Inspection contractors check the long seam welds of steel pipes and vessels while the plant keeps running. Today a technician pushes the probes by hand from scaffolding. They need a steerable magnetic crawler that carries two ultrasonic probes along a weld, one on each side, and reports its position. It works on top, on the side or underneath, outdoors, in rain and in the water that couples the probes to the steel. One person carries it up in parts and puts it together without tools.

It takes irrigated time-of-flight wedges, 48 mm wide with 5 mm pivot holes, and water at 3 bar. Power is 36 V DC, 140 W, by tether. An emergency stop at the crawler must work without software. A fall line is always attached.

The buyer is a specialist maker that sells through dealers, who repair units themselves. This is a premium product: reliability counts before price. The maker has a general machine shop with assembly and electronics benches. Suppliers nearby offer castings, mouldings, sheet metal, extrusions, printing, gears, springs, heat treatment and plating.

| Target | Value |
|---|---|
| Volume | 150 a year |
| Surface | flat plate down to DN 300 pipe (323.9 mm outside) |
| Speed | 250 mm/s |
| Payload up a wall, with probe gear and hanging tether | 10 kg |
| Instruments carried on top | 13.4 N |
| Mass, ready to work | 12.5 kg at most |
| Width on flat plate, without probe gear | 320 mm at most |
| Height over the steel, with handles, without probe gear and instruments | 150 mm at most |
| Position step | 0.1 mm or finer |
| Force on each probe, any attitude | 5 to 30 N |
| Sinking on a wall without power | 25 mm/s at most |
| Fall line / one handle / snagged tether | 2.5 kN / 300 N / 630 N |

**Design reasoning**

**What the wall asks**

1. *Grip.* I allow 7.7 kg for the bare crawler. With 10 kg of payload that is 174 N down the wall. At a friction of 0.3, four wheels must each pull 174 / (4 × 0.3) = 145 N on average. The load stands about 45 mm off the steel, which takes some 35 N off each front wheel and gives it to the rear ones.

2. *Torque.* The payload hangs 66 mm right of centre on a track of 248 mm, so the right side takes (124 + 66) / 248 = 77% of it, or 75 N. With half the crawler, 38 N, that makes 113 N at a 35 mm wheel radius: 4.0 N m. I allow 0.5 N m for drag. To hold those 113 N, each right wheel must pull 113 / (2 × 0.3) = 188 N.

**Staying on a curved pipe**

3. *Two hinged pods.* On DN 300 each track stands atan(124 / 197) = 32° off level. On a rigid chassis each wheel would stand on its inner rim, 107 mm from the middle. Its outer rim, at 141 mm, would hang √(162² − 107²) − √(162² − 141²) = 42 mm clear, and its magnetic circuit would open. A narrow crawler would fit the pipe but drive on the weld. So there are two pods with a hinge between them, and the weld runs under the hinge. The hinge goes from 3° past flat to 68°; DN 300 needs 64°.

4. *A twist joint* beside the hinge turns 18° each way, so that all four wheels can stay down while steering, through a full turn on pipes down to about 600 mm. Milled faces stop both motions. A ball lock pin parts the pods by hand.

5. *Wheels.* A 56 mm ring magnet, 24 mm thick, sits between two mild steel discs of 70 mm. The hub is stainless 303 and the guard band aluminium, so neither bridges the poles. I estimate 300 N a wheel, against the 188 N needed. Underneath, 88 N at mid-wheelbase and 66 N of frame and springs 195 mm ahead of it pull on each front wheel with (44 + 66 × 249 / 107) / 2 = 99 N. As the hinge is free, this load also prises each pod about its outer rims, with roughly 7 N m on flat plate against 2 × 300 N × 17 mm = 10 N m; this grip is to be tested.

**Driving two wheels from one motor**

6. *One motor per pod.* Four motors would double the reducers, encoders and boards. One 70 W motor with a 100:1 strain wave reducer drives the front axle, and gears link the rear one. A single idler of module 1 would need 67 teeth and measure 69 mm; the pod is only 53 mm high at its middle. Three 26-tooth idlers follow the arch and keep both wheels turning the same way.

7. *Margins.* The motor gives 0.1 N m × 100 × 0.65 = 6.5 N m, and the reducer is rated at 5, against 4.5 needed. That rating is for 2,000 rpm; life and heat at full speed must be worked out. Turning on the spot adds an estimated 3.3, within the 11 N m peak. At 250 mm/s the motor turns at 6,830 rpm of its 7,000.

8. *Bearings.* A skidding wheel, pulled sideways with about 200 N at its rim, puts 7 N m on its axle. A crossed roller bearing keeps that off the reducer's thin cup. It sits in a bearing plate whose 41 mm spigot centres it in the housing.

9. *No holding brake.* Without power, normally closed relays join the motor windings through resistors, and the crawler creeps. A brake would hold, but needs length in a pod that is already full.

**Holding two probes beside a weld**

10. *A folding frame.* Four bars of 16 × 20 mm extrusion carry two sprung holders. The frame hangs on the right pod only: its fold axis lies 10 mm above the pod hinge, so gripping both pods would bind. The left swivel stays free.

11. *Pitch lock.* The worst case is underneath. Two springs at 22 N push with 44 N at 109 mm, and the frame's estimated 22 N hangs at about the same distance: 7.2 N m. Two levers squeeze a pack of bronze and stainless plates. With 1.5 kN on twelve faces it holds about 14 N m; two faces would hold 2.3.

12. *Fold lock.* One probe and half the frame ask 22 N × 72.5 mm + 11 N × 115 mm = 2.9 N m. Two wing nuts at 1.5 kN on friction washers hold about 7.

13. *Holders.* Each has 30 mm of travel on a ball guide. The spring gives 8.9 to 22 N, and the moving parts weigh about 3 N. Yoke and wedge tilt 15° and 25° each way, to stop pins. On DN 300 the right wedge tilts asin(60.5 / 171) = 21°.

14. *Laser guide.* It swings on an arm, because the seam moves sideways under the frame as the pipe size changes.

**Knowing where the probes are**

15. Driven wheels slip, so their encoders can't serve. A sprung, rubber-tyred wheel of 33.25 mm runs in the right track, midway between the magnetic wheels and clear of the weld. Its 1,440 counts a turn give 13.8 a millimetre. An acetal slide guides it in the right fender. Its sealed plug lets a dealer change it with the pod shut.

**Water, cables and falls**

16. *Sealing.* O-ring cords seal both faces of the bearing plate, and lip seals run on hardened sleeves. Each pod has a port for a leak test.

17. *Cables.* The tether ends in a breakout box behind the right pod, with the stop button and a cord to each pod. The button's first contact cuts the 36 V. Its second opens a loop that puts both motor bridges to sleep without the controller. The tether's aramid core is spliced through an M5 eye: 630 N / 14.2 mm² = 44 MPa. A manifold on the front bar feeds water to both wedges.

18. *Fall line.* Its sling goes round an 8 mm pin in the right fender. In double shear 2.5 kN make 2500 / (2 × 50.3) = 25 MPa. Bending governs: over a span of 15.8 mm, with the sling 11.5 mm wide, it is 2500 × (2 × 15.8 − 11.5) / 8 = 6.3 N m, or 125 MPa.

**Making 150 a year**

- Housings, plates, covers, fenders, handles and most frame parts: 6061-T6, milled; housings, covers and fenders are anodised, plates and handles bare. Castings would need tooling, and their seats and seal faces would still be milled.
- Coupling halves, jaws and yokes: 7075-T6, milled.
- Axles, hubs and motor shafts: 303, turned. Pole discs: S235, nickel plated.
- Gears: 42CrMo4, hobbed, hardened, ground in the bore.
- Frame bars: 6063 extrusion, sawn; 4 × 150 × 0.217 m = 130 m a year.
- Lock plates and shims: laser cut. Instrument tray: laser cut and bent.
- Bought: motors, reducers, bearings, encoders, magnets, seals, ball guides, connectors, wedges, probes, knobs.

**Assembly and service**

1. Bond encoder and stator into the housing. Build rotor, bearings, motor plate and wave generator as a cartridge on the bench; two screws hold it.
2. Add the reducer's outer ring, brake resistor and drive board.
3. Build axles and gears into the bearing plate, lay it on, and close the side cover.
4. Fit swivels, wheels, fenders and handles.
5. Bolt on the coupling halves, hang the instrument carrier, and pin the pods together.
6. Drop the breakout box onto its dovetail and lock it with a wing screw.
7. Clamp the frame into the right swivel, then plug in cords and tubes.

For service, two jacking threads lift the side cover off its seal.

**Check against the brief**

| Target | Verdict |
|---|---|
| Volume | met by processes without large tooling; cost not costed |
| Flat to DN 300 | met along the pipe: hinge 64° of 68°, right wedge 21° of 25°; turning across it is open below about 600 mm |
| 250 mm/s | needs 6,830 of the motor's 7,000 rpm; to be tested with full payload on a long tether, whose voltage drop must be worked out first, as must the reducer's life and heat |
| 10 kg up a wall | 4.5 of 5 N m, with the drag estimated; drag and grip to be tested |
| Instruments, 13.4 N | to be tested on the tray |
| Mass | 11.2 kg by estimate; to be weighed |
| Width | met: 282 mm |
| Height | met: 125 mm on plate, about 127 on DN 300 |
| Position step | met: 0.073 mm |
| Probe force | about 6 N hanging to 25 N standing; the low end to be tested with leads and hoses on |
| Sinking without power | 19 mm/s by estimate; to be tested |
| Fall line, handle, tether | 125 MPa in the pin, 75 in the handle, 44 in the eye's thread; all to be proof loaded |
| Rain and water | to be leak tested |
| Stop without software | contacts, gates and relays act without the controller; to be tested |
| No tools on site | met: ball lock pin, wing and thumb screws, plugs; the probe leads have no plug between frame and instrument carrier, and the pulser's lead shares the tether's sleeve, so frame, carrier and breakout box travel together |
| Wedges and water | wedges met: 54 mm between the arms, less two 3 mm buttons, is 48 mm, and slots let each arm out by almost 3 mm more; water joints to be tested at 3 bar |
| 36 V, 140 W | not shown yet: (4.5 + 2.6) N m × 7.15 rad/s / 0.65 = 78 W at the motor shafts, at full speed and payload; motor, drive and tether losses must be added, and the supply's 5 A peak (180 W) limited to 3.9 A or put to the buyer |

Weak spots that stay open until changed or cleared with the buyer:

- The crawler creeps when stopped on a wall, so the fall line is not optional.
- Below about 600 mm diameter the twist stops limit how far it can turn across the pipe. The angle left on DN 300 must be worked out.
- On flat plate a holder has only 5 mm of upward travel left.
- The holders have no lift latch.
- The fold has no end stop; the fold leaves need one.
- If one wheel of a pod must take the whole peak torque, the gear's short key loads the axle's keyway to about its yield point. The axles need a stronger steel than 303; the key already fills the gear's length.

design.py (build123d, millimetres) builds the pieces and their assembly, and ends with product, the parts list, where each made piece names the folder of its shop programs. Its other words: bodies: what moves as one, the first standing still; joins: how the copies of a body hold; joints: a tree, each at 0 in the pose drawn; stops: copies that meet at the end of a range; couples: gears, screws, belts and cables; rolls: how it runs on the floor; springs: their two ends; cables: drawn only; order: each copy with the way it comes from, and how far; show: about six seconds of the product at work; along: threaded on before the wire is fixed; carries: the load of its use; yearly: how many are made in a year; spec: the ratings, loads, sizes and flows of such a product; drives: what moves each axis; tools: tool points with their payload. Part 1 of 4:

FILE: design.py
"""Steerable twin-pod magnetic crawler with a folding frame for two ultrasonic weld probes.

x is forward, y left and z away from the steel. Pods, frame and probes stand folded to a vessel of
711 mm whose crown lies under the pod hinge; z = 0 is the plane through the four wheel rims.
Pod pieces are drawn for the right pod: x forward from mid-wheelbase, y up from the axles, and z
outward from the hinge. Sizes named W_... are such outward stations.
"""

import math
from collections import defaultdict
from functools import cache

from build123d import *


# ---------------------------------------------------------------- pose
VESSEL_D = 711
FRAME_FOLD = 21
FOLD_LIMIT, PAST_FLAT = 68, 3  # between the pods; a pipe of 305 mm takes 67
TWIST_LIMIT = 18  # a full turn takes 15.3 on this vessel, and all of it on one of 600 mm
LEFT, RIGHT = 1, -1
SIDES = {RIGHT: "right", LEFT: "left"}

# ---------------------------------------------------------------- fits and threads
PITCH = {2.5: 0.45, 3: 0.5, 4: 0.7, 5: 0.8, 6: 1, 8: 1.25, 12: 1.5}
CLEAR = {2.5: 2.9, 3: 3.4, 4: 4.5, 5: 5.5}
CAP_HEAD = {2.5: 4.5, 3: 5.5, 4: 7, 5: 8.5}
BUTTON_HEAD = {3: (5.7, 1.65), 4: (7.6, 2.2), 5: (9.5, 2.75)}
BEARINGS = {"684": (4, 5.6, 9, 4), "685": (5, 6.9, 11, 5), "6801": (12, 14.9, 21, 5), "6901": (12, 15.8, 24, 6), "CRBH208": (20, 26, 36, 8)}  # bore, inner ring, outside, width
PRESS, LIGHT, SEAT = 0.03, 0.012, 0.006  # the shaft is so much over; LIGHT only centres, and retaining compound carries the torque
PILOT, SLIP, RUN = 0.01, 0.02, 0.05  # the shaft is so much under
LEAD_IN, SHIM_T, SEAL_WASHER_T = 0.3, 0.5, 1
STOP_PIN_D = 3

# ---------------------------------------------------------------- wheels
WHEEL_D, WHEEL_EDGE = 70, 0.5
WHEELBASE = 107
FRONT, REAR = (WHEELBASE / 2, 0), (-WHEELBASE / 2, 0)
DISC_T, MAGNET_T, MAGNET_D, BAND_D, HUB_D = 5, 24, 56, 68, 25
WHEEL_T = 2 * DISC_T + MAGNET_T
W_WHEEL = 107
W_OUT = W_WHEEL + WHEEL_T
W_TRACK = W_WHEEL + WHEEL_T / 2
JACK_R = 23
HUB_RECESS = 7
AXLE_D, KEY = 12, 4  # keys and keyways to DIN 6885
W_AXLE_END = W_OUT - HUB_RECESS - 0.5
HUB_KEY, GEAR_KEY = (114, 14), (90, 8)  # middle station, length

# ---------------------------------------------------------------- pod housing, bearing plate, side cover
W_IN, W_STEP, W_REAR, W_LUG, W_PLATE, W_COVER, W_GEARS, W_FACE = 28, 34, 44, 68.5, 80, 86, 94, 105
CROWN, CROWN_R, LOBE_R = 46, 178, 27.5
POD_BACK = [(78, 28.8, 16), (0, 58.7, CROWN_R), (-78, 28.8, 22), (-88.5, 9, 15), (-88.5, -7.6, 4), (-56.4, -32.7, LOBE_R), (0, -2.7, 34), (56.4, -32.7, LOBE_R)]
POD_OUTLINE = POD_BACK + [(83, -11.9, 4), (76.5, -1, 7.5), (84, 10, 4), (84, 16.5, 8)]
SWIVEL_PIVOT, SWIVEL_ROD_D = (86, 0), 8
LUG_BORE, SWIVEL_BORE = 8.03, 8.1  # reamed to suit ground bar
LUG_OUTLINE = POD_BACK + [(83, -11.9), (95, -2.5, 7), (84, 16.5, 8)]
STEP_X = (-22, -45)
DOVETAIL_X, DOVETAIL_W, DOVETAIL_H, DOVETAIL_FOOT, DOVETAIL_L = -37, 11, 2.5, 18.5, 17
DOVETAIL_ANGLE, DOVETAIL_PLAY = 60, 0.2
FLANK = 1 / math.tan(math.radians(DOVETAIL_ANGLE))
ACCESSORY_HOLES = [(-27, 38), (-27, 14)]
RING_R, RING_ANGLES = 20, [11 + 36 * k for k in (0, 1, 2, 3, 5, 6, 7, 9)]
RING_DOWEL_R, RING_DOWEL_ANGLES = 15.5, (155, 299)
RING_THREAD, RING_DOWEL_DEPTH = 7.1, 4  # blind: the flat-bottomed cores end 1 short of the stator's seat
LONG_SCREWS, TAIL_SCREW, NOSE_SCREWS = [(-17, 39), (-7, -1.5)], (-82, -4), [(75, 17), (27, -10.5)]
PILOT_D, PILOT_BORE, W_PILOT, PILOT_EDGE = 41, 31, 74.5, 0.5  # the bearing plate's spigot, H6/g5
CLOCK_DOWEL, COVER_DOWEL, DOWEL_SLOT = (-27, -10.5), (66, 26.5), 5.5
DOWEL_TIGHT, DOWEL_SLIP, IDLER_PIN_SLIP = 3.98, 4.03, 6.07  # reamed for m6 pins
BEARING_FLOAT = 0.6  # behind each outboard bearing; an axle's stack strays by 0.4 at most
JACKING_HOLES = [(-19, -3), (45, 29)]
HEAD_DEPTH = 5
HOUSING_EDGE, W_CORD, TEST_PORT = 1, 37, (11, 1)
TAIL_X, TAIL_HOLES = -88.5, [(3.5, 51), (3.5, 67)]
CORD_D, GROOVE_W, GROOVE_DEPTH, GROOVE_INSET = 1.2, 1.6, 0.95, 1.8  # O-ring cord

# ---------------------------------------------------------------- drive train
W_ENCODER, W_STATOR, W_FLOOR, W_DECK, W_SEAT, W_CUP, W_OUTPUT_BEARING = 35.5, 37.5, 51, 52, 56, 73, 78
STATOR_D, STATOR_BORE, STATOR_L, ROTOR_BORE, ROTOR_L = 38, 23, 13, 8, 9
W_ROTOR = W_STATOR + (STATOR_L - ROTOR_L) / 2
MOTOR_EAR_R, MOTOR_EAR_ANGLES, MOTOR_PLATE_T, WIRE_WAY_ANGLE = 25.5, (105, 175), W_SEAT - W_FLOOR, 155
ENCODER_D, ENCODER_DISC_T = 22, 0.6
REDUCER_RATIO, SPLINE_D, SPLINE_T, SPLINE_R, CUP_D, CUP_R = 100, 40, 5, 17.5, 28, 8.5
SPLINE_ANGLES = CUP_ANGLES = range(30, 360, 60)
GENERATOR_BORE, GENERATOR_HUB, SHAFT_FLAT = 5, 5, 2.1
W_MOTOR_SHAFT = (W_ENCODER - 4, W_SEAT + SPLINE_T + GENERATOR_HUB + 0.5)
MODULE, AXLE_TEETH, IDLER_TEETH, GEAR_T, BACKLASH = 1, 40, 26, 6, 0.08
IDLER_X, IDLER_BORE, IDLER_HUB = 25.8, 10, 0.9  # bored for an HK0606 needle bearing
IDLER_Y = math.sqrt((MODULE * (AXLE_TEETH + IDLER_TEETH) / 2) ** 2 - (FRONT[0] - IDLER_X) ** 2)
IDLERS = [(IDLER_X, IDLER_Y), (0, IDLER_Y + math.sqrt((MODULE * IDLER_TEETH) ** 2 - IDLER_X**2)), (-IDLER_X, IDLER_Y)]
BOARD_T = 1.6
DRIVE_BOARD, DRIVE_BOARD_AT, DRIVE_BOARD_HOLES, BOARD_LIFT = (84, 28), (-19, 17.5), [(-38, 10), (38, 10), (0, -10)], 3
DRIVE_PLUGS = {"J1": (-22, 10.5), "J2": (8, -6.9), "J3": (16, 10.5), "J4": (-28, 4), "J5": (-37, -10)}  # cord, motor, encoder, measuring wheel, brake resistor
BRIDGE_CHIP_AT, THERMAL_PAD = (0, 5), (14, 16)
RESISTOR_AT, RESISTOR_T = (-58, -12), 4.2
SLEEVE_D, SLEEVE_L, LIP_SEAL_D, LIP_SEAL_T = 15, 6, 21, 3

# ---------------------------------------------------------------- handle, fender, swivel
W_HANDLE, HANDLE_T, HANDLE_EDGE = 95.5, 17, 4
PAD_X, PAD_TOP = -80, 43
SOCKET_X, SOCKET, SOCKET_FLOOR, LATCH_Y = -51.5, (16, 9), 27, 35
HANDLE_OUTLINE = [(-62, PAD_TOP), (-40, PAD_TOP), (-40, 70, 9), (0, 75, 150), (38, 70, 10), (52, 62, 5), (60, 74, 6), (44, 85, 30), (0, 91, 150), (-62, 85, 17)]
FENDER_HALF, FENDER_T, FENDER_GAP = 46, 33, 2
FENDER_SCREWS = [(way * x, y) for x, y in ((33, 37), (25, 31)) for way in (1, -1)]
ANCHOR_AT, ANCHOR_D, ANCHOR_L, ANCHOR_POCKET = (0, 36), 8, 20, (17, 28.5)
W_SWIVEL = (26, 96)
W_JAWS, JAW_W, JAW_FLOOR, KNOB_X = (42, 80), 20, 17.5, 98.5
SWIVEL_FACE, SWIVEL_LIP, SWIVEL_TOP = 104, 109, 26
GRIP = (-4, 18)  # the dovetail's edges on the swivel's face
LEVER_T, LEVER_LEAN, THRUST_T = 8, -8, 1
LOCK_PLATE_T, LOCK_PAIRS, LOCK_PLATE_BORE = 1, 6, 8.2
SHOE_T, SHOE_D, SLOT_FLOOR, W_LOCK_EAR = 4, 10, 94, 94.5
LOCK_SLACK, SHOE_PROUD = 1.5, 2  # the shoe's stroke out and in: 14 leaves at 8% stray by 1.12, which leaves 0.38 to fit and 0.88 for wear
SWIVEL_RANGE = [-50, 10]  # a girth weld of 305 mm takes -45; smaller pipes and bores need another frame
MOUNT_X, MOUNT_W, W_MOUNT, MOUNT_HOLE_Y = -96, 46, 59, 17
TONGUE_W, TONGUE_H, TONGUE_Z, TONGUE_LOCK = 35.8, 8, (2, 20), (12, 12)  # the breakout's dovetail

# ---------------------------------------------------------------- coupling, inside
FLANGE_D, FLANGE_T = 50, 4
HINGE_PIN_D, EAR_R, KNUCKLE_W, FORK_W, FORK_ROOT = 8, 8, 16, 30, 10
JOURNAL_D, JOURNAL_BUSH_D, W_JOURNAL = 16, 19, (10, 23)
TOOTH_W, TOOTH_Y, TOOTH_L = 10, (11.5, 16), 6

# ---------------------------------------------------------------- measuring wheel (z from the side cover's face)
ODO_D, ODO_TYRE, ODO_RIM, ODO_HUB, ODO_Z = 33.25, 3, 5, 5, W_TRACK - W_FACE  # 1440 counts a turn are 13.78 a millimetre
ODO_Y, ODO_TRAVEL = (ODO_D - WHEEL_D) / 2, (-24.5, 7.5)  # its axle stands at -23.7 in a bore of 610 mm, and at 6.5 round a pipe of 70 mm
ODO_SLIDE_W, ODO_SLIDE_T, ODO_PLAY, ODO_SHOULDER, ODO_PRONG, ODO_FORK = 24, 12.5, 0.1, 32, 50, 10
ODO_STOP, ODO_ROOF, ODO_SPRING_AT, ODO_SPRING_SEAT = (8.5, 20), 40.5, (0, 7.7), 9.5
ODO_ENCODER_D, ODO_ENCODER_SEAT, ODO_LEAD_ROOM = 16, 15.9, 3
ODO_LEAD_D, ODO_BEND_AT, ODO_BEND_R, ODO_GROOVE, ODO_GROOVE_MOUTH = 1.6, (10, 4), 5, (1.7, 2), (15.5, 14)
ODO_SOCKET, ODO_PLUG_D, ODO_PLUG_H, ODO_PLUG_ARM = (17.5, 37), 6.5, 17, 16  # M5 connector to IEC 61076-2-105
POST_D, POST_L, POST_BORE, POST_SEAT, POST_PITCH, POST_THREAD = 7.8, 16, 3.5, 8.03, 0.5, 5.5
POST_GROOVE_D, POST_GROOVE = 6.4, (5, 6.3)  # squeezes an O-ring 6 x 1 by 18%

# ---------------------------------------------------------------- breakout and carrier (y left, z up from the axles)
BOX_X, BOX_Y, BOX_Z, BOX_WALL, BOX_FLOOR, LID_T = (-144, MOUNT_X), (-90, 20), (0, 42), 3, 15, 4
LID_SCREWS = [(y, z) for y in (BOX_Y[0] + 4.5, BOX_Y[1] - 4.5) for z in (BOX_Z[0] + 4.5, BOX_Z[1] - 4.5)]
POD_SOCKETS, AUX_SOCKET, HANDSET_SOCKET, TETHER_AT = [(4, 30), (4, 12), (-18, 12)], (-18, 29), (-68, 18), (-5, 24)
STOP_AT, TETHER_EYE, BOX_SEAM = (-130.5, -58), (-7, 21), -109
FRONT_HEAD_DEPTH, EYE_BORE, EYE_WIRE, EYE_HEIGHT = 3.2, 8, 3.5, 8.5
LINK_BOARD, LINK_BOARD_AT, LINK_BOARD_HOLES, LINK_SPACER = (54, 33), (-52, 21), (46, 22), 6
# Tether, stop contact 1, three pod and two accessory sockets, the tether's stop loop, stop contact 2; none lies under the stop switch
LINK_PLUGS = {"J1": (-15, 3.2), "J2": (2.5, -9.5), "J3": (-10.6, 12.3), "J4": (-10.6, -4.9), "J5": (-10.6, -11.8), "J6": (13.4, -12), "J7": (13.4, -6), "J8": (-22.7, -4.4), "J9": (22.7, -4.4)}
TRAY_X, TRAY_Y, TRAY_Z, TRAY_T, TRAY_R, TRAY_LIP = (-90, 31), (-52, 70), 95, 2, 2, 11
TRAY_SCREWS, BRACKET_T, POST_HEAD_T, POST_HEAD_W = [(x, 20) for x in (-67, -37, -7)], 8, 7, 18
POST_RELIEF = 0.3  # the groove's floor stands off the dovetail, so the carrier's post bears on the housing's step alone
CARRIER_GROOVE_W, CARRIER_GROOVE_H = DOVETAIL_W + DOVETAIL_PLAY + 2 * POST_RELIEF * FLANK, DOVETAIL_H + POST_RELIEF
TRAY_SLOT, TRAY_SLOTS = (3, 26), [(22, -26), (22, 6)]  # for straps
PREAMP, PREAMP_AT = (84, 42, 24), (-41, 47)
PULSER, PULSER_AT = (88, 64, 26), (-41, -18)
PREAMP_FEET, PULSER_FEET = (60, 20), (64, 44)
BRAID_D, CLIP_REACH, CLIP_T = 9, 10, 1

# ---------------------------------------------------------------- probe frame (y and z from the fold axis)
FRAME_Z = 10
BAR_X, BAR_W, BAR_H, BAR_Y = (139, 251), 16, 20, (12, 229)
SLOT_MOUTH, SLOT_LAND, SLOT_DEPTH = 6.5, 0.8, 5  # dovetail groove
NUT_L, NUT_PITCH, NUT_Z = 24, 14, (0.5, 4.6)
LEAF_T, LEAF_NUT_Y, FOLD_BOLT_D = 5.5, 27, 6
FOLD_GRIP = BAR_W + 2 * LEAF_T
CLAMP_L, CLAMP_CHEEK, CLAMP_TOP = 30, 3.5, 18
BRIDGE_Z, BRIDGE_H, BRIDGE_T, BRIDGE_PITCH = 14, 12, 6, 12
FRAME_MOUNT_Y, FRAME_MOUNT_NUTS = (-118, -30), (-50, -82)
LASER_PIVOT, LASER_REACH, LASER_ANGLE, LASER_D = (272, -29), 38, 78, 14
LASER_ARM_T = 8
MANIFOLD_Y, MANIFOLD, GALLERY_Z, PORT_Y = 60, (14, 52, 29), 11, [-14 + 8.5 * k for k in range(5)]
MANIFOLD_TOP = MANIFOLD[2] - 8

# ---------------------------------------------------------------- probe holder (x from the front bar's rear face, y from the rail)
HOLDER_X, HOLDER_Y = BAR_X[1] - BAR_W / 2, {LEFT: 151, RIGHT: -142}
COLUMN_T, COLUMN_Y, COLUMN_Z, COLUMN_LUG = 8, (-11, 23), (-17.5, 42.5), 6
THUMB_AT, RAIL_HOLES = (BAR_W / 2, 6), [(0, COLUMN_Z[0] + 10 + 20 * k) for k in range(3)]
SADDLE_PLAY, SADDLE_FRONT, KEY_PLAY = 0.3, BAR_W + 7, 0.1
KEY_SCREWS = [(THUMB_AT[1] + way * NUT_PITCH / 2, KEY_PLAY) for way in (-1, 1)]
GUIDE_H, CARRIAGE_HOLES = 10, [(y, z) for y in (-7.5, 7.5) for z in (-5, 5)]  # MGN9C miniature guide
SLIDE_X = -COLUMN_T - GUIDE_H
SLIDE_H, SLIDE_T, SLIDE_W, SPRING_AT, SPRING_POCKET = 30, 7, 19.8, (-14.5, 17), 25
YOKE_X, YOKE_DROP, YOKE_Y, YOKE_GAP, YOKE_ARM_T = -48, 44.5, (-30, -22), 54, 6
YOKE_REACH, WEDGE_DROP = 48.5, 14
WEDGE_Y = YOKE_Y[0] - YOKE_REACH
BUTTON_HEX, BUTTON_T, BUTTON_D = 9.53, 3, 5  # for the 5 mm pivot holes of time-of-flight wedges
WEDGE_W, WEDGE_SOLE, WEDGE_TOP, WEDGE_PORTS = YOKE_GAP - 2 * BUTTON_T - 0.2, 9, 11, [(-17, -8), (17, -8)]
PROBE_AT, PROBE_TILT = (10, 7), 22
YOKE_SWING, YOKE_STOP_X, YOKE_STOP_DEPTH, WEDGE_SWING = 15, 9, 7, 25  # a wedge takes 22 on a pipe of 305 mm


# ================================================================ modelling helpers
CUT = Mode.SUBTRACT
AXES = {"x": Vector(1, 0, 0), "y": Vector(0, 1, 0), "z": Vector(0, 0, 1)}


def across(axis, at):
    """The sketch plane square to an axis; its coordinates are the other two axes in alphabetical order."""
    return {"x": Plane.YZ.offset(at), "y": Plane.XZ.offset(-at), "z": Plane.XY.offset(at)}[axis]


def polar(radius, angles, centre=(0, 0)):
    return [(centre[0] + radius * math.cos(math.radians(a)), centre[1] + radius * math.sin(math.radians(a))) for a in angles]


def turned(corners, angle):
    return [(*tuple(Vector(c[:2]).rotate(Axis.Z, angle))[:2], *c[2:]) for c in corners]


def grid(size, centre=(0, 0)):
    return [(centre[0] + i * size[0] / 2, centre[1] + j * size[1] / 2) for i, j in ((-1, -1), (1, -1), (1, 1), (-1, 1))]


def rect(a0, a1, b0, b1, r=0):
    return [(a0, b0, r), (a1, b0, r), (a1, b1, r), (a0, b1, r)]


def centred(size, r=0, centre=(0, 0)):
    return [(*p, r) for p in grid(size, centre)]


def each_corner(corners):
    """Each corner (a, b, radius) of a closed outline with the directions into and out of it."""
    points = [Vector(c[:2]) for c in corners]
    for k, (p, c) in enumerate(zip(points, corners)):
        yield p, (c[2] if len(c) > 2 else 0), (p - points[k - 1]).normalized(), (points[(k + 1) % len(points)] - p).normalized()


def inset(corners, by):
    """An anticlockwise outline, moved inward."""
    out = []
    for p, r, come, go in each_corner(corners):
        q = p + AXES["z"].cross(come + go) * (by / (1 + come.dot(go)))
        out.append((q.X, q.Y, r - by if come.cross(go).Z > 0 else r + by))
    return out


def outline(corners, plane=Plane.XY):
    """A sketch of a polygon whose corners are rounded each to its own radius."""
    ends = []
    for p, r, come, go in each_corner(corners):
        back = r * math.tan(math.radians(come.get_angle(go)) / 2)
        ends.append((p - come * back, p + go * back, come))
    with BuildSketch(plane) as sketch:
        with BuildLine():
            for k, (start, end, come) in enumerate(ends):
                if (start - ends[k - 1][1]).length > 1e-6:
                    Line(ends[k - 1][1], start)
                if (end - start).length > 1e-6:
                    TangentArc(start, end, tangent=come)
        make_face()
    return sketch.sketch


def slab(corners, start, end, axis="z", mode=Mode.ADD):
    extrude(outline(corners, across(axis, min(start, end))), abs(end - start), dir=AXES[axis], mode=mode)


def lathe(points, rows, axis="z", mode=Mode.ADD):
    """A revolved feature at each point; rows are (diameter, station along the axis)."""
    for point in points:
        plane = across(axis, 0)
        origin = plane.from_local_coords(point)
        section = Plane(origin, plane.x_dir, plane.x_dir.cross(AXES[axis]))
        profile = [(0, rows[0][1]), *[(d / 2, at) for d, at in rows], (0, rows[-1][1])]
        revolve(outline(profile, section), Axis(origin, AXES[axis]), mode=mode)


def boss(points, d, start, end, axis="z"):
    lathe(points, [(d, start), (d, end)], axis)


def hole(points, d, start, end, axis="z"):
    lathe(points, [(d, start), (d, end)], axis, CUT)


def seat(points, d, mouth, end, axis="z"):
    """A fitted bore with a lead-in at its mouth."""
    lathe(points, [(d + 2 * LEAD_IN, mouth), (d, mouth + math.copysign(LEAD_IN, end - mouth)), (d, end)], axis, CUT)


def reamed(points, d, mouth, end, axis="z"):
    """A blind reamed hole, with the pilot that runs on below it."""
    seat(points, d, mouth, end, axis)
    hole(points, d - 0.2, end, end + math.copysign(0.8, end - mouth), axis)


def tapped(points, d, mouth, end, axis="z"):
    """A blind thread, drilled two pitches deeper."""
    core = d - PITCH[d]
    lathe(points, [(d, mouth), (d, end), (core, end), (core, end + math.copysign(2 * PITCH[d], end - mouth))], axis, CUT)


def counterbored(points, d, mouth, floor, end, axis="z"):
    lathe(points, [(CAP_HEAD[d] + 1, mouth), (CAP_HEAD[d] + 1, floor), (CLEAR[d], floor), (CLEAR[d], end)], axis, CUT)


def dowel_slot(pilot, start, end):
    """The clocking dowel's slot points at the pilot, so that an error in their distance binds nothing."""
    with BuildSketch(Plane.XY.offset(start)) as slot:
        with Locations(CLOCK_DOWEL):
            SlotOverall(DOWEL_SLOT, DOWEL_SLIP, rotation=math.degrees(math.atan2(pilot[1] - CLOCK_DOWEL[1], pilot[0] - CLOCK_DOWEL[0])))
    extrude(slot.sketch, end - start, dir=AXES["z"], mode=CUT)


CENTRE = [(0, 0)]


def stepped(start, steps, edge=LEAD_IN, mode=Mode.ADD):
    """A shaft along z, or with CUT a through bore, from steps (diameter, end); both ends are chamfered."""
    rows, at, lean = [], start, -2 * edge if mode == Mode.ADD else 2 * edge
    for d, end in steps:
        rows += [(d, at), (d, end)]
        at = end
    first, last = steps[0][0], steps[-1][0]
    lathe(CENTRE, [(first + lean, start), (first, start + edge), *rows[1:-1], (last, at - edge), (last + lean, at)] if edge else rows, mode=mode)


def hexagon(flats):
    return polar(flats / math.sqrt(3), range(0, 360, 60))


def dovetail(foot, head, width, crest, root, axis="z", mode=Mode.ADD):
    """An upright dovetail from foot to its round head; it is width wide at the station crest, and narrows toward root."""
    neck, (middle, low), high = width - 2 * abs(root - crest) * FLANK, foot, head[1]
    section = [(middle - width / 2, crest), (middle + width / 2, crest), (middle + neck / 2, root), (middle - neck / 2, root)]
    lathe([head], [(width, crest), (neck, root)], axis, mode)
    if axis == "z":
        slab(section, low, high, "y", mode)
    else:
        slab([corner[::-1] for corner in section], low, high, "z", mode)


def other_hand(piece, plane=Plane.XY):
    with BuildPart() as p:
        add(piece)
        mirror(about=plane, mode=Mode.REPLACE)
    return p.part


def gear_sketch(teeth, at):
    """Involute spur teeth of 20 degrees, one of them on +x."""
    pitch = MODULE * teeth / 2
    base, root, tip = pitch * math.cos(math.radians(20)), pitch - 1.25 * MODULE, pitch + MODULE

    def half_angle(r):
        roll, mesh = math.acos(min(base / r, 1)), math.radians(20)
        return math.degrees((math.pi * MODULE / 2 - BACKLASH) / (2 * pitch) + math.tan(mesh) - mesh - math.tan(roll) + roll)

    radii = [root + (tip - root) * k / 5 for k in range(6)]
    with BuildSketch(Plane.XY.offset(at)) as sketch:
        with BuildLine():
            for k in range(teeth):
                mid, step = 360 * k / teeth, 360 / teeth
                rising, falling = ([polar(r, [mid + way * half_angle(r)])[0] for r in radii] for way in (-1, 1))
                Spline(rising)
                ThreePointArc(rising[-1], *polar(tip, [mid]), falling[-1])
                Spline(falling[::-1])
                ThreePointArc(falling[0], *polar(root, [mid + step / 2, mid + step - half_angle(root)]))
        make_face()
    return sketch.sketch


def cord_groove(path, face, floor, axis="z"):
    with BuildSketch(across(axis, min(face, floor))) as band:
        add(outline(inset(path, -GROOVE_W / 2)))
        add(outline(inset(path, GROOVE_W / 2)), mode=CUT)
    extrude(band.sketch, abs(floor - face), dir=AXES[axis], mode=CUT)


# ================================================================ pod shell
SEAL_PATH = inset(POD_OUTLINE, GROOVE_INSET)
MOTOR_EARS = polar(MOTOR_EAR_R, MOTOR_EAR_ANGLES, FRONT)
DOVETAIL_ENDS = [(DOVETAIL_X, DOVETAIL_FOOT), (DOVETAIL_X, DOVETAIL_FOOT + DOVETAIL_L)]
# Each step's edge, and the field in which it is chamfered: clear of the wall above it and of the dovetail
STEP_EDGES = {
    W_STEP: (rect(STEP_X[1], 0, 7, 60, 8), rect(-50, -27, 0, 45)),
    W_REAR: (POD_OUTLINE, [(-47, 60), (-100, 60), (-100, -40), (-14, -40), (-14, -7), (-47, 0)]),
}


@cache
def housing_blank():
    with BuildPart() as p:
        slab(POD_OUTLINE, W_IN, W_LUG)
        slab(LUG_OUTLINE, W_LUG, W_PLATE)
        # The inboard face steps back twice toward the tail; the first step carries the accessory dovetail
        slab([(STEP_X[0], 60), (-100, 60), (-100, -40), (11, -40), (STEP_X[0], 7, 8)], W_IN, W_STEP, mode=CUT)
        slab([(STEP_X[1], 60), (-100, 60), (-100, -40), (11, -40), (STEP_X[0], 7, 8), (STEP_X[1], 7, 8)], W_IN, W_REAR, mode=CUT)
    return p.part


def step_chamfer(w):
    """What the chamfer takes off the step at a station."""
    edge, within = STEP_EDGES[w]
    with BuildPart() as kept:
        slab(edge, w, w + 2 * HOUSING_EDGE)
        chamfer(kept.faces().sort_by(Axis.Z)[0].edges(), HOUSING_EDGE)
    with BuildPart() as p:
        slab(within, w, w + HOUSING_EDGE)
        add(kept.part, mode=CUT)
    return p.part


@cache
def make_right_housing():
    with BuildPart() as p:
        add(housing_blank())
        chamfer(p.faces().sort_by(Axis.Z)[0].edges(), HOUSING_EDGE)
        for w in STEP_EDGES:
            add(step_chamfer(w), mode=CUT)
        seat([SWIVEL_PIVOT], LUG_BORE, W_PLATE, W_LUG)
        lathe(DOVETAIL_ENDS[:1], [(DOVETAIL_W, W_STEP - DOVETAIL_H), (DOVETAIL_W - 2 * DOVETAIL_H * FLANK, W_STEP)])
        dovetail(*DOVETAIL_ENDS, DOVETAIL_W, W_STEP - DOVETAIL_H, W_STEP)
        boss([REAR], 13, W_CORD, W_REAR)
        for start, sweep_by, depth in ((32, 111, 3), (48, 69, 5.5), (80, 18, 8)):
            with BuildSketch(Plane.XY.offset(W_IN)):
                with BuildLine(mode=Mode.PRIVATE):
                    arch = CenterArc(FRONT, 29, start, sweep_by)
                SlotArc(arch, 6.4)
            extrude(amount=depth, mode=CUT)
        # Two shallow label fields on the crown
        for start, sweep_by, w in ((70.5, 15.5, W_IN + 2), (99.5, 10.5, W_REAR + 2)):
            with BuildSketch(Plane.XY.offset(w)):
                with BuildLine(mode=Mode.PRIVATE):
                    field = CenterArc((0, CROWN - CROWN_R), CROWN_R + 7.5, start, sweep_by)
                SlotArc(field, 16)
            extrude(amount=W_PLATE - w, mode=CUT)
        tapped(polar(RING_R, RING_ANGLES, FRONT), 4, W_IN, W_IN + RING_THREAD)
        reamed(polar(RING_DOWEL_R, RING_DOWEL_ANGLES, FRONT), 2, W_IN, W_IN + RING_DOWEL_DEPTH)
        tapped(ACCESSORY_HOLES, 4, W_STEP, W_STEP + 9.2)
        tapped(TAIL_HOLES, 4, TAIL_X, TAIL_X + 8.5, "x")
        # Room for the board; reducer, stator, encoder and rotor bearing are seated on one axis
        slab([(-62.5, 2.5), (-1, 2.5, 3), (4, -3.5, 5.2), (22, -5, 10), (55, -5), (55, 33, 5.2), (22, 40, 8), (-10, 41, 5.2), (-10, 32.5, 2), (-62.5, 32.5, 5.2)], W_DECK, W_PLATE, mode=CUT)
        slab(rect(23, 55, -5, 30, 5.2), W_FLOOR, W_DECK, mode=CUT)
        hole([REAR], 44, W_DECK, W_PLATE)
        tapped([(DRIVE_BOARD_AT[0] + x, DRIVE_BOARD_AT[1] + y) for x, y in DRIVE_BOARD_HOLES] + [RESISTOR_AT], 3, W_DECK, W_DECK - 4.9)
        seat([FRONT], PILOT_D, W_PLATE, W_SEAT + SPLINE_T)
        seat([FRONT], SPLINE_D, W_SEAT + SPLINE_T, W_FLOOR)
        tapped(MOTOR_EARS, 4, W_FLOOR, W_FLOOR - 8.2)
        seat([FRONT], STATOR_D, W_FLOOR, W_STATOR)
        hole([FRONT], ENCODER_D + 0.1, W_ENCODER, W_STATOR)
        with BuildSketch(Plane.XY.offset(W_ENCODER)):
            SlotCenterPoint(*(polar(r, [WIRE_WAY_ANGLE], FRONT)[0] for r in (10, 20)), 10.4)
        extrude(amount=W_FLOOR - W_ENCODER, mode=CUT)
        seat([FRONT], BEARINGS["684"][2], W_ENCODER, W_MOTOR_SHAFT[0])
        hole([FRONT], 7, W_MOTOR_SHAFT[0], W_MOTOR_SHAFT[0] - 1)
        # Cord entry, and the port for the leak test
        tapped([REAR], 8, W_CORD, W_CORD + 8)
        hole([REAR], 8 - PITCH[8], W_CORD, W_DECK)
        hole([TEST_PORT], 9.5, W_IN, W_IN + HEAD_DEPTH)
        tapped([TEST_PORT], 4, W_IN + HEAD_DEPTH, W_IN + HEAD_DEPTH + 10.5)
        hole([TEST_PORT], 4 - PITCH[4], W_IN, W_DECK)
        # Case screws and dowel
        counterbored(LONG_SCREWS, 4, W_IN, W_IN + HEAD_DEPTH, W_PLATE)
        counterbored([TAIL_SCREW], 4, W_REAR, W_REAR + HEAD_DEPTH, W_PLATE)
        tapped(NOSE_SCREWS, 4, W_PLATE, W_PLATE - 11.5)
        reamed([CLOCK_DOWEL], DOWEL_TIGHT, W_PLATE, W_PLATE - 6)
    return p.part


def make_left_housing():
    return other_hand(make_right_housing())


@cache
def bearing_plate():
    with BuildPart() as p:
        slab(POD_OUTLINE, W_PLATE, W_COVER)
        cord_groove(SEAL_PATH, W_PLATE, W_PLATE + GROOVE_DEPTH)
        cord_groove(SEAL_PATH, W_COVER, W_COVER - GROOVE_DEPTH)
        # The spigot enters the housing before the teeth meet, and centres the flexspline in the circular spline within 0.02
        lathe([FRONT], [(PILOT_D - PILOT - 2 * PILOT_EDGE, W_PILOT), (PILOT_D - PILOT, W_PILOT + PILOT_EDGE), (PILOT_D - PILOT, W_PLATE)])
        seat([FRONT], BEARINGS["CRBH208"][2], W_COVER, W_OUTPUT_BEARING)
        hole([FRONT], PILOT_BORE, W_PILOT, W_COVER)
        seat([REAR], BEARINGS["6801"][2], W_COVER, W_PLATE + 1)
        hole([REAR], 18.5, W_PLATE, W_COVER)
        seat(IDLERS, 6 - PRESS, W_COVER, W_PLATE)
        seat([COVER_DOWEL], DOWEL_TIGHT, W_COVER, W_PLATE)
        dowel_slot(FRONT, W_PLATE, W_COVER)
        hole(LONG_SCREWS + NOSE_SCREWS + [TAIL_SCREW], CLEAR[4], W_PLATE, W_COVER)
    return p.part


def make_right_bearing_plate():
    with BuildPart() as p:
        add(bearing_plate())
        seat([ODO_SOCKET], 6 - PRESS, W_COVER, W_PLATE)
    return p.part


def make_left_bearing_plate():
    return other_hand(bearing_plate())


@cache
def side_cover():
    with BuildPart() as p:
        slab(POD_OUTLINE, W_COVER, W_FACE)
        slab([(-30, 30), (-30, PAD_TOP), (PAD_X, PAD_TOP, 3), (PAD_X, 26, 7.5), (TAIL_X, 9, 15), (TAIL_X, 0)], W_COVER, W_FACE)
        # Gear room, bearing seats and seal seats
        hole([FRONT, REAR], MODULE * (AXLE_TEETH + 2) + 1.5, W_COVER, W_GEARS)
        hole(IDLERS, MODULE * (IDLER_TEETH + 2) + 2, W_COVER, W_GEARS)
        # It is a slip fit on bearings, pins and dowels alike
        seat([FRONT, REAR], BEARINGS["6901"][2] + SLIP, W_GEARS, W_GEARS + BEARINGS["6901"][3] + BEARING_FLOAT)
        hole([FRONT, REAR], 18, W_GEARS, W_FACE)
        seat([FRONT, REAR], LIP_SEAL_D, W_FACE, W_FACE - LIP_SEAL_T)
        reamed(IDLERS, IDLER_PIN_SLIP, W_GEARS, W_GEARS + 6.5)
        reamed([COVER_DOWEL], DOWEL_SLIP, W_COVER, W_COVER + 4.5)
        dowel_slot(COVER_DOWEL, W_COVER, W_COVER + 4.5)
        # The nose screws jack it off the plate in these threads, which sealed screws close
        hole(JACKING_HOLES, CAP_HEAD[4] + 1, W_FACE, W_FACE - HEAD_DEPTH)
        hole(JACKING_HOLES, 4, W_FACE, W_COVER)
        tapped(LONG_SCREWS + [TAIL_SCREW], 4, W_COVER, W_COVER + 9.5)
        counterbored(NOSE_SCREWS, 4, W_FACE, W_FACE - HEAD_DEPTH, W_COVER)
        tapped(FENDER_SCREWS, 4, W_FACE, W_FACE - 7.2)
        # Socket and latch thread for the handle
        slab(centred(SOCKET, 3.2, (SOCKET_X, W_HANDLE)), SOCKET_FLOOR, PAD_TOP, "y", CUT)
        hole([(LATCH_Y, W_HANDLE)], 8, PAD_X, SOCKET_X, "x")
    return p.part


def make_right_side_cover():
    with BuildPart() as p:
        add(side_cover())
        # Bore for the socket post, and the groove that holds the measuring wheel's lead under the slide
        seat([ODO_SOCKET], POST_SEAT, W_COVER, W_FACE)
        (x, y), (width, depth) = ODO_BEND_AT, ODO_GROOVE
        with BuildSketch(Plane.XY.offset(W_FACE)):
            with BuildLine(mode=Mode.PRIVATE) as run:
                bend = CenterArc(ODO_BEND_AT, ODO_BEND_R, 180, 180)
                Line(bend @ 0, (x - ODO_BEND_R, y + 8))
                Line(bend @ 1, (x + ODO_BEND_R, ODO_GROOVE_MOUTH[1]))
            SlotArc(run.wire(), width)
        extrude(amount=-depth, mode=CUT)
        slab(centred((5, 6), 2, ODO_GROOVE_MOUTH), W_FACE - depth, W_FACE, mode=CUT)
    return p.part


def make_left_side_cover():
    return other_hand(side_cover())


def post_blank():
    stepped(W_PLATE - W_COVER, [(6, 0), (POST_D, POST_GROOVE[0]), (POST_GROOVE_D, POST_GROOVE[1]), (POST_D, POST_L)])
    stepped(W_PLATE - W_COVER, [(POST_BORE, POST_L)], mode=CUT)


def make_socket_post():
    """Pressed into the bearing plate, it carries the measuring wheel's socket through the side cover, which comes off without any wiring"""
    core = 5 - POST_PITCH
    with BuildPart() as p:
        post_blank()
        lathe(CENTRE, [(5, POST_L), (5, POST_L - POST_THREAD), (core, POST_L - POST_THREAD), (core, POST_L - POST_THREAD - 1.5), (POST_BORE, POST_L - POST_THREAD - 1.8)], mode=CUT)
    return p.part


def fender_body():
    """The block between the wheels."""
    slab([(-FENDER_HALF, 41, 2), (-FENDER_HALF, 20), (-19, -8), (0, -5, 34), (19, -8), (FENDER_HALF, 20), (FENDER_HALF, 41, 2), (0, 47, 300)], 0, FENDER_T)
    hole([FRONT, REAR], WHEEL_D + 2 * FENDER_GAP, 0, FENDER_T)
    counterbored(FENDER_SCREWS, 4, FENDER_T, FENDER_T - 4, 0)


def make_left_fender():
    with BuildPart() as p:
        fender_body()
        slab(rect(-13, 13, 0, 31, 7.5), 0, FENDER_T - 3, mode=CUT)
        tapped([ANCHOR_AT], 4, FENDER_T, FENDER_T - 11.2)  # an accessory thread, closed by a screw
    return p.part


ODO_ROOM_TOP = math.ceil(ODO_TRAVEL[1] + ODO_D / 2)


def make_right_fender():
    half, bridge, cheek = ODO_SLIDE_W / 2 + ODO_PLAY, ODO_FORK / 2 - 0.5, ODO_Z + ODO_RIM / 2 + ODO_HUB + 1.5
    with BuildPart() as p:
        fender_body()
        # Guideway of the measuring wheel's slide, whose prongs pass the spring's seat, and the wheel's room
        slab([(-half, -10), (half, -10), (half, 50), (bridge, 50), (bridge, ODO_ROOF, 1), (-bridge, ODO_ROOF, 1), (-bridge, 50), (-half, 50)], 0, ODO_SLIDE_T, mode=CUT)
        slab(centred((ODO_ENCODER_D + 1, 2 * ODO_TRAVEL[1] + ODO_ENCODER_D + 21), 8, (0, -10)), 0, ODO_Z, mode=CUT)
        slab(rect(-30, 30, -10, ODO_ROOM_TOP), ODO_Z - ODO_RIM / 2 - 1, cheek, mode=CUT)
        slab(rect(-30, 30, -10, 0), cheek, FENDER_T, mode=CUT)
        hole([ODO_STOP], STOP_PIN_D - 0.02, ODO_SLIDE_T, ODO_Z)
        hole([ODO_SPRING_AT], 3.98, ODO_ROOF, 50, "y")
        # Pocket over the encoder's angled plug
        (x, y), room = ODO_SOCKET, ODO_PLUG_D / 2 + 0.5
        slab([(x - room, 10.5, 1.6), (16.5, 10.5, 1.6), (x + room, 22, 3.2), (x + room, y + room, 3.2), (x - room, y + room, 3.2)], 0, W_COVER + POST_L + ODO_PLUG_H + 0.5 - W_FACE, mode=CUT)
        slab(rect(-11, 11, *ANCHOR_POCKET, 3.2), ODO_ROOM_TOP + 2, 50, "y", CUT)
        seat([ANCHOR_AT], ANCHOR_D - 0.02, FENDER_T, ODO_SLIDE_T)
    return p.part


def make_handle():
    with BuildPart() as p:
        slab(HANDLE_OUTLINE, -HANDLE_T / 2, HANDLE_T / 2)
        fillet([e for e in p.edges() if abs(e.center().Z) > 1 and e.center().Y > PAD_TOP + 1], HANDLE_EDGE)
        slab(centred((SOCKET[0] - 0.1, SOCKET[1] - 0.1), 3.3, (SOCKET_X, 0)), SOCKET_FLOOR + 0.5, PAD_TOP, "y")
        hole([(LATCH_Y, 0)], 5.1, SOCKET_X - SOCKET[0] / 2, SOCKET_X + SOCKET[0] / 2, "x")  # right through, so that it latches either way round
    return p.part


def make_tail_mount():
    holes = [(y, w - W_MOUNT) for y, w in TAIL_HOLES]
    with BuildPart() as p:
        slab([(MOUNT_X, -6, 1), (TAIL_X, -6), (TAIL_X, 10, 15), (-79, 28.5, 1), (-82, 33, 2), (MOUNT_X, 30, 4)], -MOUNT_W / 2, MOUNT_W / 2)
        counterbored(holes, 4, MOUNT_X, TAIL_X - 3, TAIL_X, "x")
        hole([(MOUNT_HOLE_Y, z) for _, z in holes], 4, MOUNT_X, -80, "x")
    return p.part


def make_tail_dovetail():
    """x = 0 is the tail mount's rear face. The breakout's wing screw enters the hole in its flank."""
    with BuildPart() as p:
        dovetail(*((0, z) for z in TONGUE_Z), TONGUE_W, -TONGUE_H, 0, "x")
        counterbored([(w - W_MOUNT, MOUNT_HOLE_Y) for _, w in TAIL_HOLES], 4, -TONGUE_H, -3, 0, "x")
        hole([(-TONGUE_H / 2, TONGUE_LOCK[1])], CLEAR[4], -TONGUE_LOCK[0], -TONGUE_W / 2, "y")
    return p.part


# ================================================================ drive train
def make_motor_plate():
    """It shares the circular spline's seat, and carries the rotor's bearing next to the wave generator."""
    ears = polar(MOTOR_EAR_R, MOTOR_EAR_ANGLES)
    rim = (SPLINE_D - SLIP) / 2
    with BuildPart() as p:
        with BuildSketch() as plan:
            Circle(rim)
            for ear in ears:
                SlotCenterPoint((ear[0] / 2, ear[1] / 2), ear, 8)
            fillet([v for v in plan.vertices() if abs(math.hypot(v.X, v.Y) - rim) < 0.01 and abs(v.Y) > 1], 2.7)
        extrude(amount=MOTOR_PLATE_T)
        boss(CENTRE, 15, -1, 0)
        seat(CENTRE, BEARINGS["685"][2], -1, MOTOR_PLATE_T - 1)
        hole(CENTRE, 9, 0, MOTOR_PLATE_T)
        hole(ears, CLEAR[4], 0, MOTOR_PLATE_T)
        hole(polar(SPLINE_R, SPLINE_ANGLES), 3, 0, MOTOR_PLATE_T)
    return p.part


def make_motor_shaft():
    start, end = W_MOTOR_SHAFT
    steps = [(4 + SEAT, W_ENCODER), (5.4, W_ROTOR - 1.5), (ROTOR_BORE + LIGHT, W_ROTOR + ROTOR_L), (10, W_FLOOR - 1.5), (6.6, W_FLOOR - 1), (5 + SEAT, W_SEAT - 1), (GENERATOR_BORE - SLIP, end)]
    with BuildPart() as p:
        stepped(0, [(d, w - start) for d, w in steps])
        slab(rect(SHAFT_FLAT, 5, -5, 5), W_SEAT + SPLINE_T - start, end - start, mode=CUT)
    return p.part


def axle_body(start, collar):
    """An axle, with z = 0 on the housing's rim."""
    steps = collar + [(AXLE_D + SEAT, W_GEARS + 6), (AXLE_D - SLIP, W_AXLE_END)]
    stepped(start - W_PLATE, [(d, w - W_PLATE) for d, w in steps])
    tapped(CENTRE, 5, W_AXLE_END - W_PLATE, W_AXLE_END - W_PLATE - 9.6)
    for w, length in (GEAR_KEY, HUB_KEY):
        slab(centred((KEY, length), KEY / 2, (0, w - W_PLATE)), AXLE_D / 2 - 2.5, AXLE_D, "x", CUT)


def make_front_axle():
    with BuildPart() as p:
        axle_body(W_CUP - 2, [(6 - SLIP, W_CUP), (23, W_OUTPUT_BEARING), (BEARINGS["CRBH208"][0] + SEAT, W_COVER - 0.1)])
        tapped(polar(CUP_R, CUP_ANGLES), 2.5, W_CUP - W_PLATE, W_CUP + 4.7 - W_PLATE)
    return p.part


def make_rear_axle():
    with BuildPart() as p:
        axle_body(W_PLATE - 0.5, [(14, W_PLATE + 1)])
    return p.part


KEYWAY_TOP = AXLE_D / 2 + 1.8


def make_axle_gear():
    with BuildPart() as p:
        extrude(gear_sketch(AXLE_TEETH, 1), GEAR_T, dir=AXES["z"])
        boss(CENTRE, 14.8, 0, GEAR_T + 2)
        stepped(0, [(AXLE_D, GEAR_T + 2)], mode=CUT)
        slab(rect(0, KEYWAY_TOP, -KEY / 2, KEY / 2), 0, GEAR_T + 2, mode=CUT)
    return p.part


def make_idler():
    with BuildPart() as p:
        extrude(gear_sketch(IDLER_TEETH, 0), GEAR_T, dir=AXES["z"])
        boss(CENTRE, 14, -IDLER_HUB, GEAR_T + IDLER_HUB)
        stepped(-IDLER_HUB, [(IDLER_BORE, GEAR_T + IDLER_HUB)], mode=CUT)
    return p.part


def make_sleeve(bore, outside, length, edge=LEAD_IN):
    with BuildPart() as p:
        stepped(0, [(outside, length)], edge)
        stepped(0, [(bore, length)], edge, CUT)
    return p.part


def make_seal_sleeve():
    return make_sleeve(AXLE_D, SLEEVE_D, SLEEVE_L)


def make_board(size, holes):
    with BuildPart() as p:
        slab(centred(size, 2), 0, BOARD_T)
        hole(holes, 3.2, 0, BOARD_T)
    return p.part


def make_drive_board():
    return make_board(DRIVE_BOARD, DRIVE_BOARD_HOLES)


def make_link_board():
    return make_board(LINK_BOARD, grid(LINK_BOARD_HOLES))


# ================================================================ magnetic wheel
def make_hub():
    with BuildPart() as p:
        stepped(-1, [(HUB_D + 4, 0), (HUB_D + PRESS, WHEEL_T)])
        stepped(-1, [(AXLE_D, WHEEL_T - HUB_RECESS), (20, WHEEL_T)], mode=CUT)
        slab(rect(0, KEYWAY_TOP, -KEY / 2, KEY / 2), -1, WHEEL_T, mode=CUT)
    return p.part


def make_pole_disc():
    with BuildPart() as p:
        stepped(0, [(WHEEL_D, DISC_T)], WHEEL_EDGE)
        stepped(0, [(HUB_D, DISC_T)], mode=CUT)
        hole(polar(JACK_R, (60, 180, 300)), 5, 0, DISC_T)  # M5, for the screws that lower the disc onto the magnet
    return p.part


def make_guard_band():
    return make_sleeve(MAGNET_D + 0.2, BAND_D, MAGNET_T)


# ================================================================ coupling (origin on the hinge, at the front axle line)
def coupling_disc():
    boss(CENTRE, FLANGE_D, W_IN - FLANGE_T, W_IN)
    hole(polar(RING_R, RING_ANGLES), CLEAR[4], W_IN - FLANGE_T, W_IN)
    hole(polar(RING_DOWEL_R, RING_DOWEL_ANGLES), 2.1, W_IN - 2.3, W_IN)


def make_coupling_fork():
    with BuildPart() as p:
        slab([(-EAR_R, W_IN), (-EAR_R, -EAR_R, EAR_R), (EAR_R, -EAR_R, EAR_R), (EAR_R, W_IN)], -FORK_W / 2, FORK_W / 2, "x")
        slab(centred((FORK_W, 2 * EAR_R), 3), -EAR_R, W_IN, mode=Mode.INTERSECT)
        coupling_disc()
        slab(centred((KNUCKLE_W + 0.2, 3 * EAR_R)), -EAR_R, FORK_ROOT, mode=CUT)
        seat(CENTRE, HINGE_PIN_D, FORK_W / 2, -FORK_W / 2, "x")
    return p.part


def make_coupling_flange():
    wall = turned([(TOOTH_W / 2, 6), (TOOTH_W / 2, 20)], -TWIST_LIMIT)
    with BuildPart() as p:
        boss(CENTRE, 31, W_JOURNAL[0] + 1, W_IN)
        coupling_disc()
        seat(CENTRE, JOURNAL_BUSH_D, W_JOURNAL[0] + 1, W_IN)
        hole(CENTRE, 24, W_JOURNAL[1] - 0.1, W_IN)
        slab(wall + [(-x, y) for x, y in wall[::-1]], W_JOURNAL[0], W_JOURNAL[0] + TOOTH_L + 0.5, mode=CUT)
        mirror(about=Plane.XY, mode=Mode.REPLACE)
    return p.part


def make_knuckle():
    """Its journal points along +z. Two horns land on the fork and end the fold; the tooth ends the twist."""
    lower = turned([(-EAR_R - 3.5, -12.5, 1), (-EAR_R, -12.5, 0.5), (-EAR_R, -5, 2.7)], -FOLD_LIMIT)
    upper = turned([(EAR_R, -7, 2.7), (EAR_R, -12.5, 0.5), (EAR_R + 3.5, -12.5, 1)], PAST_FLAT)
    with BuildPart() as p:
        slab([(TOOTH_Y[1], W_JOURNAL[0]), (-12, W_JOURNAL[0], 1), *lower, (-5, -8, 6), *upper, (TOOTH_Y[1], -2, 6)], -KNUCKLE_W / 2, KNUCKLE_W / 2, "x")
        slab(rect(-TOOTH_W / 2, TOOTH_W / 2, *TOOTH_Y), W_JOURNAL[0], W_JOURNAL[0] + TOOTH_L)
        boss(CENTRE, JOURNAL_D - RUN, *W_JOURNAL)
        tapped(CENTRE, 5, W_JOURNAL[1], W_JOURNAL[1] - 9.5)
        seat(CENTRE, 10, KNUCKLE_W / 2, -KNUCKLE_W / 2, "x")
    return p.part

def make_hinge_bush():
    return make_sleeve(HINGE_PIN_D + PRESS, 10 + PRESS, KNUCKLE_W, 0.2)


def make_twist_bush():
    with BuildPart() as p:
        stepped(0, [(22, 0.9), (JOURNAL_BUSH_D + PRESS, 12.8)], 0.2)
        stepped(0, [(JOURNAL_D + PRESS, 12.8)], mode=CUT)
    return p.part


def make_twist_washer():
    return make_sleeve(CLEAR[5], 22, 2)


# ================================================================ front swivels
LIP_RISE = (SWIVEL_LIP - SWIVEL_FACE) * FLANK


def swivel_body(slot, ends=W_SWIVEL):
    back = [(86, SWIVEL_TOP, 1), (86, 20, 1), (95, 10.5, 5.2), (79.5, 4.5, 6.5), (79.5, -4.5, 6.5), (92, -9.2, 5.2), (95, -14, 1)]
    slab(back + [(SWIVEL_LIP, -14, 2), (SWIVEL_LIP, GRIP[0] + LIP_RISE), (SWIVEL_FACE, GRIP[0]), (SWIVEL_FACE, SWIVEL_TOP, 1)], *ends)
    slab(rect(70, SLOT_FLOOR, -20, 30), *slot, mode=CUT)
    for w in W_JAWS:
        slab(rect(70, 110, JAW_FLOOR, 30), w - JAW_W / 2 - 0.1, w + JAW_W / 2 + 0.1, mode=CUT)
        slab(centred((5, 14), 2.4, (-7.5, w)), SWIVEL_LIP - 1.5, SWIVEL_LIP, "x", CUT)
    tapped([(KNOB_X, w) for w in W_JAWS], 5, JAW_FLOOR, JAW_FLOOR - 11, "y")
    seat([SWIVEL_PIVOT], SWIVEL_BORE, *ends)


W_LOCK, W_SHOE = W_LUG - 2 * LOCK_PAIRS * LOCK_PLATE_T, W_PLATE + 2 * LOCK_PLATE_T
SHOE_FRONT = SLOT_FLOOR - SWIVEL_PIVOT[0] - RUN
SHOE_OUTLINE = [(SHOE_FRONT, -9, 0.5), (SHOE_FRONT, 9, 0.5), (-6.5, 4.5, 6), (-6.5, -4.5, 6)]


def make_right_swivel():
    with BuildPart() as p:
        swivel_body((W_LOCK, W_SHOE + SHOE_T + LOCK_SLACK), (W_SWIVEL[0], W_LOCK_EAR))
        seat([SWIVEL_PIVOT], SHOE_D, W_LOCK_EAR, W_PLATE)
    return p.part


def make_left_swivel():
    with BuildPart() as p:
        swivel_body((W_LUG - 0.1, W_PLATE + 0.1))
        mirror(about=Plane.XY, mode=Mode.REPLACE)
    return p.part


def make_swivel_shoe():
    """Its sleeve slides through the swivel's outer ear, and its flat front keeps it from turning."""
    with BuildPart() as p:
        slab(SHOE_OUTLINE, 0, SHOE_T)
        boss(CENTRE, SHOE_D - RUN, 0, W_LOCK_EAR + SHOE_PROUD - W_SHOE)
        hole(CENTRE, SWIVEL_BORE, 0, 20)
    return p.part


def make_swivel_shim():
    """A plate of the lock that turns with the swivel, keyed like the shoe."""
    with BuildPart() as p:
        slab(SHOE_OUTLINE, 0, LOCK_PLATE_T)
        hole(CENTRE, LOCK_PLATE_BORE, 0, LOCK_PLATE_T)
    return p.part


def make_lock_plate():
    """A plate of the lock that stands still: its horns bear on the housing's nose."""
    with BuildPart() as p:
        slab([(70, -11), (83.5, -11, 0.5), (93, -4, 6), (93, 4, 6), (86, 14, 0.5), (70, 14)], 0, LOCK_PLATE_T)
        slab(inset(POD_OUTLINE, -RUN), 0, LOCK_PLATE_T, mode=CUT)
        hole([SWIVEL_PIVOT], LOCK_PLATE_BORE, 0, LOCK_PLATE_T)
    return p.part


def make_jaw():
    with BuildPart() as p:
        heel, relief = JAW_FLOOR + 0.2, JAW_FLOOR + 0.8
        under = [(89, heel), (95, heel), (97, relief, 5.2), (SWIVEL_FACE - (relief - GRIP[1]) / FLANK, relief, 5.2), (SWIVEL_LIP, GRIP[1] - LIP_RISE, 0.4)]
        slab(under + [(SWIVEL_LIP, SWIVEL_TOP, 3), (89, SWIVEL_TOP, 1)], -JAW_W / 2, JAW_W / 2)
        hole([(KNOB_X, 0)], CLEAR[5], SWIVEL_TOP, GRIP[1], "y")
    return p.part


W_LOCK_ROD = W_SWIVEL[0] + SHOE_PROUD + 0.5  # the rod's shoulder stays off the inner washer through the shoe's whole stroke
ROD_THREAD, ROD_SHANK = LEVER_T + THRUST_T + 1.5, W_LOCK_EAR - W_SWIVEL[0] - 2


def make_swivel_rod():
    with BuildPart() as p:
        stepped(-ROD_THREAD, [(6, -2), (4.6, 0), (SWIVEL_ROD_D, ROD_SHANK), (4.6, ROD_SHANK + 2), (6, ROD_SHANK + ROD_THREAD)], 0.6)
    return p.part


def make_lever():
    with BuildPart() as p:
        slab([(-6.5, -6.5, 6.5), (6.5, -6.5, 6.5), (6.5, 20, 20), (8.5, 36, 3.5), (0, 36, 3.5), (1, 9, 3.2), (-6.5, 4.5, 6.5)], -LEVER_T / 2, LEVER_T / 2)
        hole(CENTRE, 6, -LEVER_T / 2, LEVER_T / 2)
    return p.part


# ================================================================ measuring wheel
def make_odometer_slide():
    """The origin is on the wheel's axle. It rides on two ribs, between which the encoder's lead rolls in a loop."""
    half, fork, face, slot = ODO_SLIDE_W / 2, ODO_FORK / 2, ODO_SLIDE_T - ODO_PLAY, STOP_PIN_D / 2 + 0.3
    low, high = (ODO_STOP[1] - y for y in ODO_TRAVEL[::-1])
    with BuildPart() as p:
        side = [(half, -11, 8), (half, ODO_PRONG, 1), (fork, ODO_PRONG, 1), (fork, ODO_SHOULDER, 1.6)]
        slab(side + [(-x, y, r) for x, y, r in side[::-1]], ODO_PLAY, face)
        slab(rect(2.5 - half, half - 2.5, -20, 60), 0, ODO_LEAD_ROOM, mode=CUT)
        slab(rect(-half, half, -20, -3), 0, ODO_LEAD_ROOM, mode=CUT)
        slab(rect(ODO_STOP[0] - slot, ODO_STOP[0] + slot, low - STOP_PIN_D / 2, high + STOP_PIN_D / 2, 1.6), face - 3.3, face, mode=CUT)
        seat(CENTRE, ODO_ENCODER_SEAT, face, 0)
        hole([ODO_SPRING_AT], 7, ODO_SPRING_SEAT, ODO_PRONG, "y")
    return p.part


def make_odometer_wheel():
    root, flange = ODO_D - 2 * ODO_TYRE, ODO_D - 2.25
    with BuildPart() as p:
        stepped(-ODO_RIM / 2, [(flange, -ODO_TYRE / 2), (root, ODO_TYRE / 2), (flange, ODO_RIM / 2), (12, ODO_RIM / 2 + ODO_HUB)])
        stepped(-ODO_RIM / 2, [(4, ODO_RIM / 2 + ODO_HUB)], mode=CUT)
        hole([(0, (ODO_RIM + ODO_HUB) / 2)], 3, 0, 7, "x")
    return p.part


# ================================================================ tether breakout and top carrier
BOX_ROOM = rect(BOX_Y[0] + BOX_WALL, BOX_Y[1] - BOX_WALL, BOX_Z[0] + BOX_WALL, BOX_Z[1] - BOX_WALL, 15)
LID_SEAL_PATH = inset(BOX_ROOM, -1.3)


def make_breakout_box():
    with BuildPart() as p:
        slab(rect(*BOX_Y, *BOX_Z, 4), BOX_X[0], BOX_SEAM, "x")
        slab(BOX_ROOM, BOX_X[0], BOX_SEAM, "x", CUT)
        tapped(LID_SCREWS, 3, BOX_X[0], BOX_X[0] + 7, "x")
        tapped(LID_SCREWS, 3, BOX_SEAM, BOX_SEAM - 7, "x")
        hole([STOP_AT], 16.25, BOX_Z[1], BOX_Z[1] - BOX_WALL)  # 16 mm panel hole, IEC 60947-5-1
    return p.part
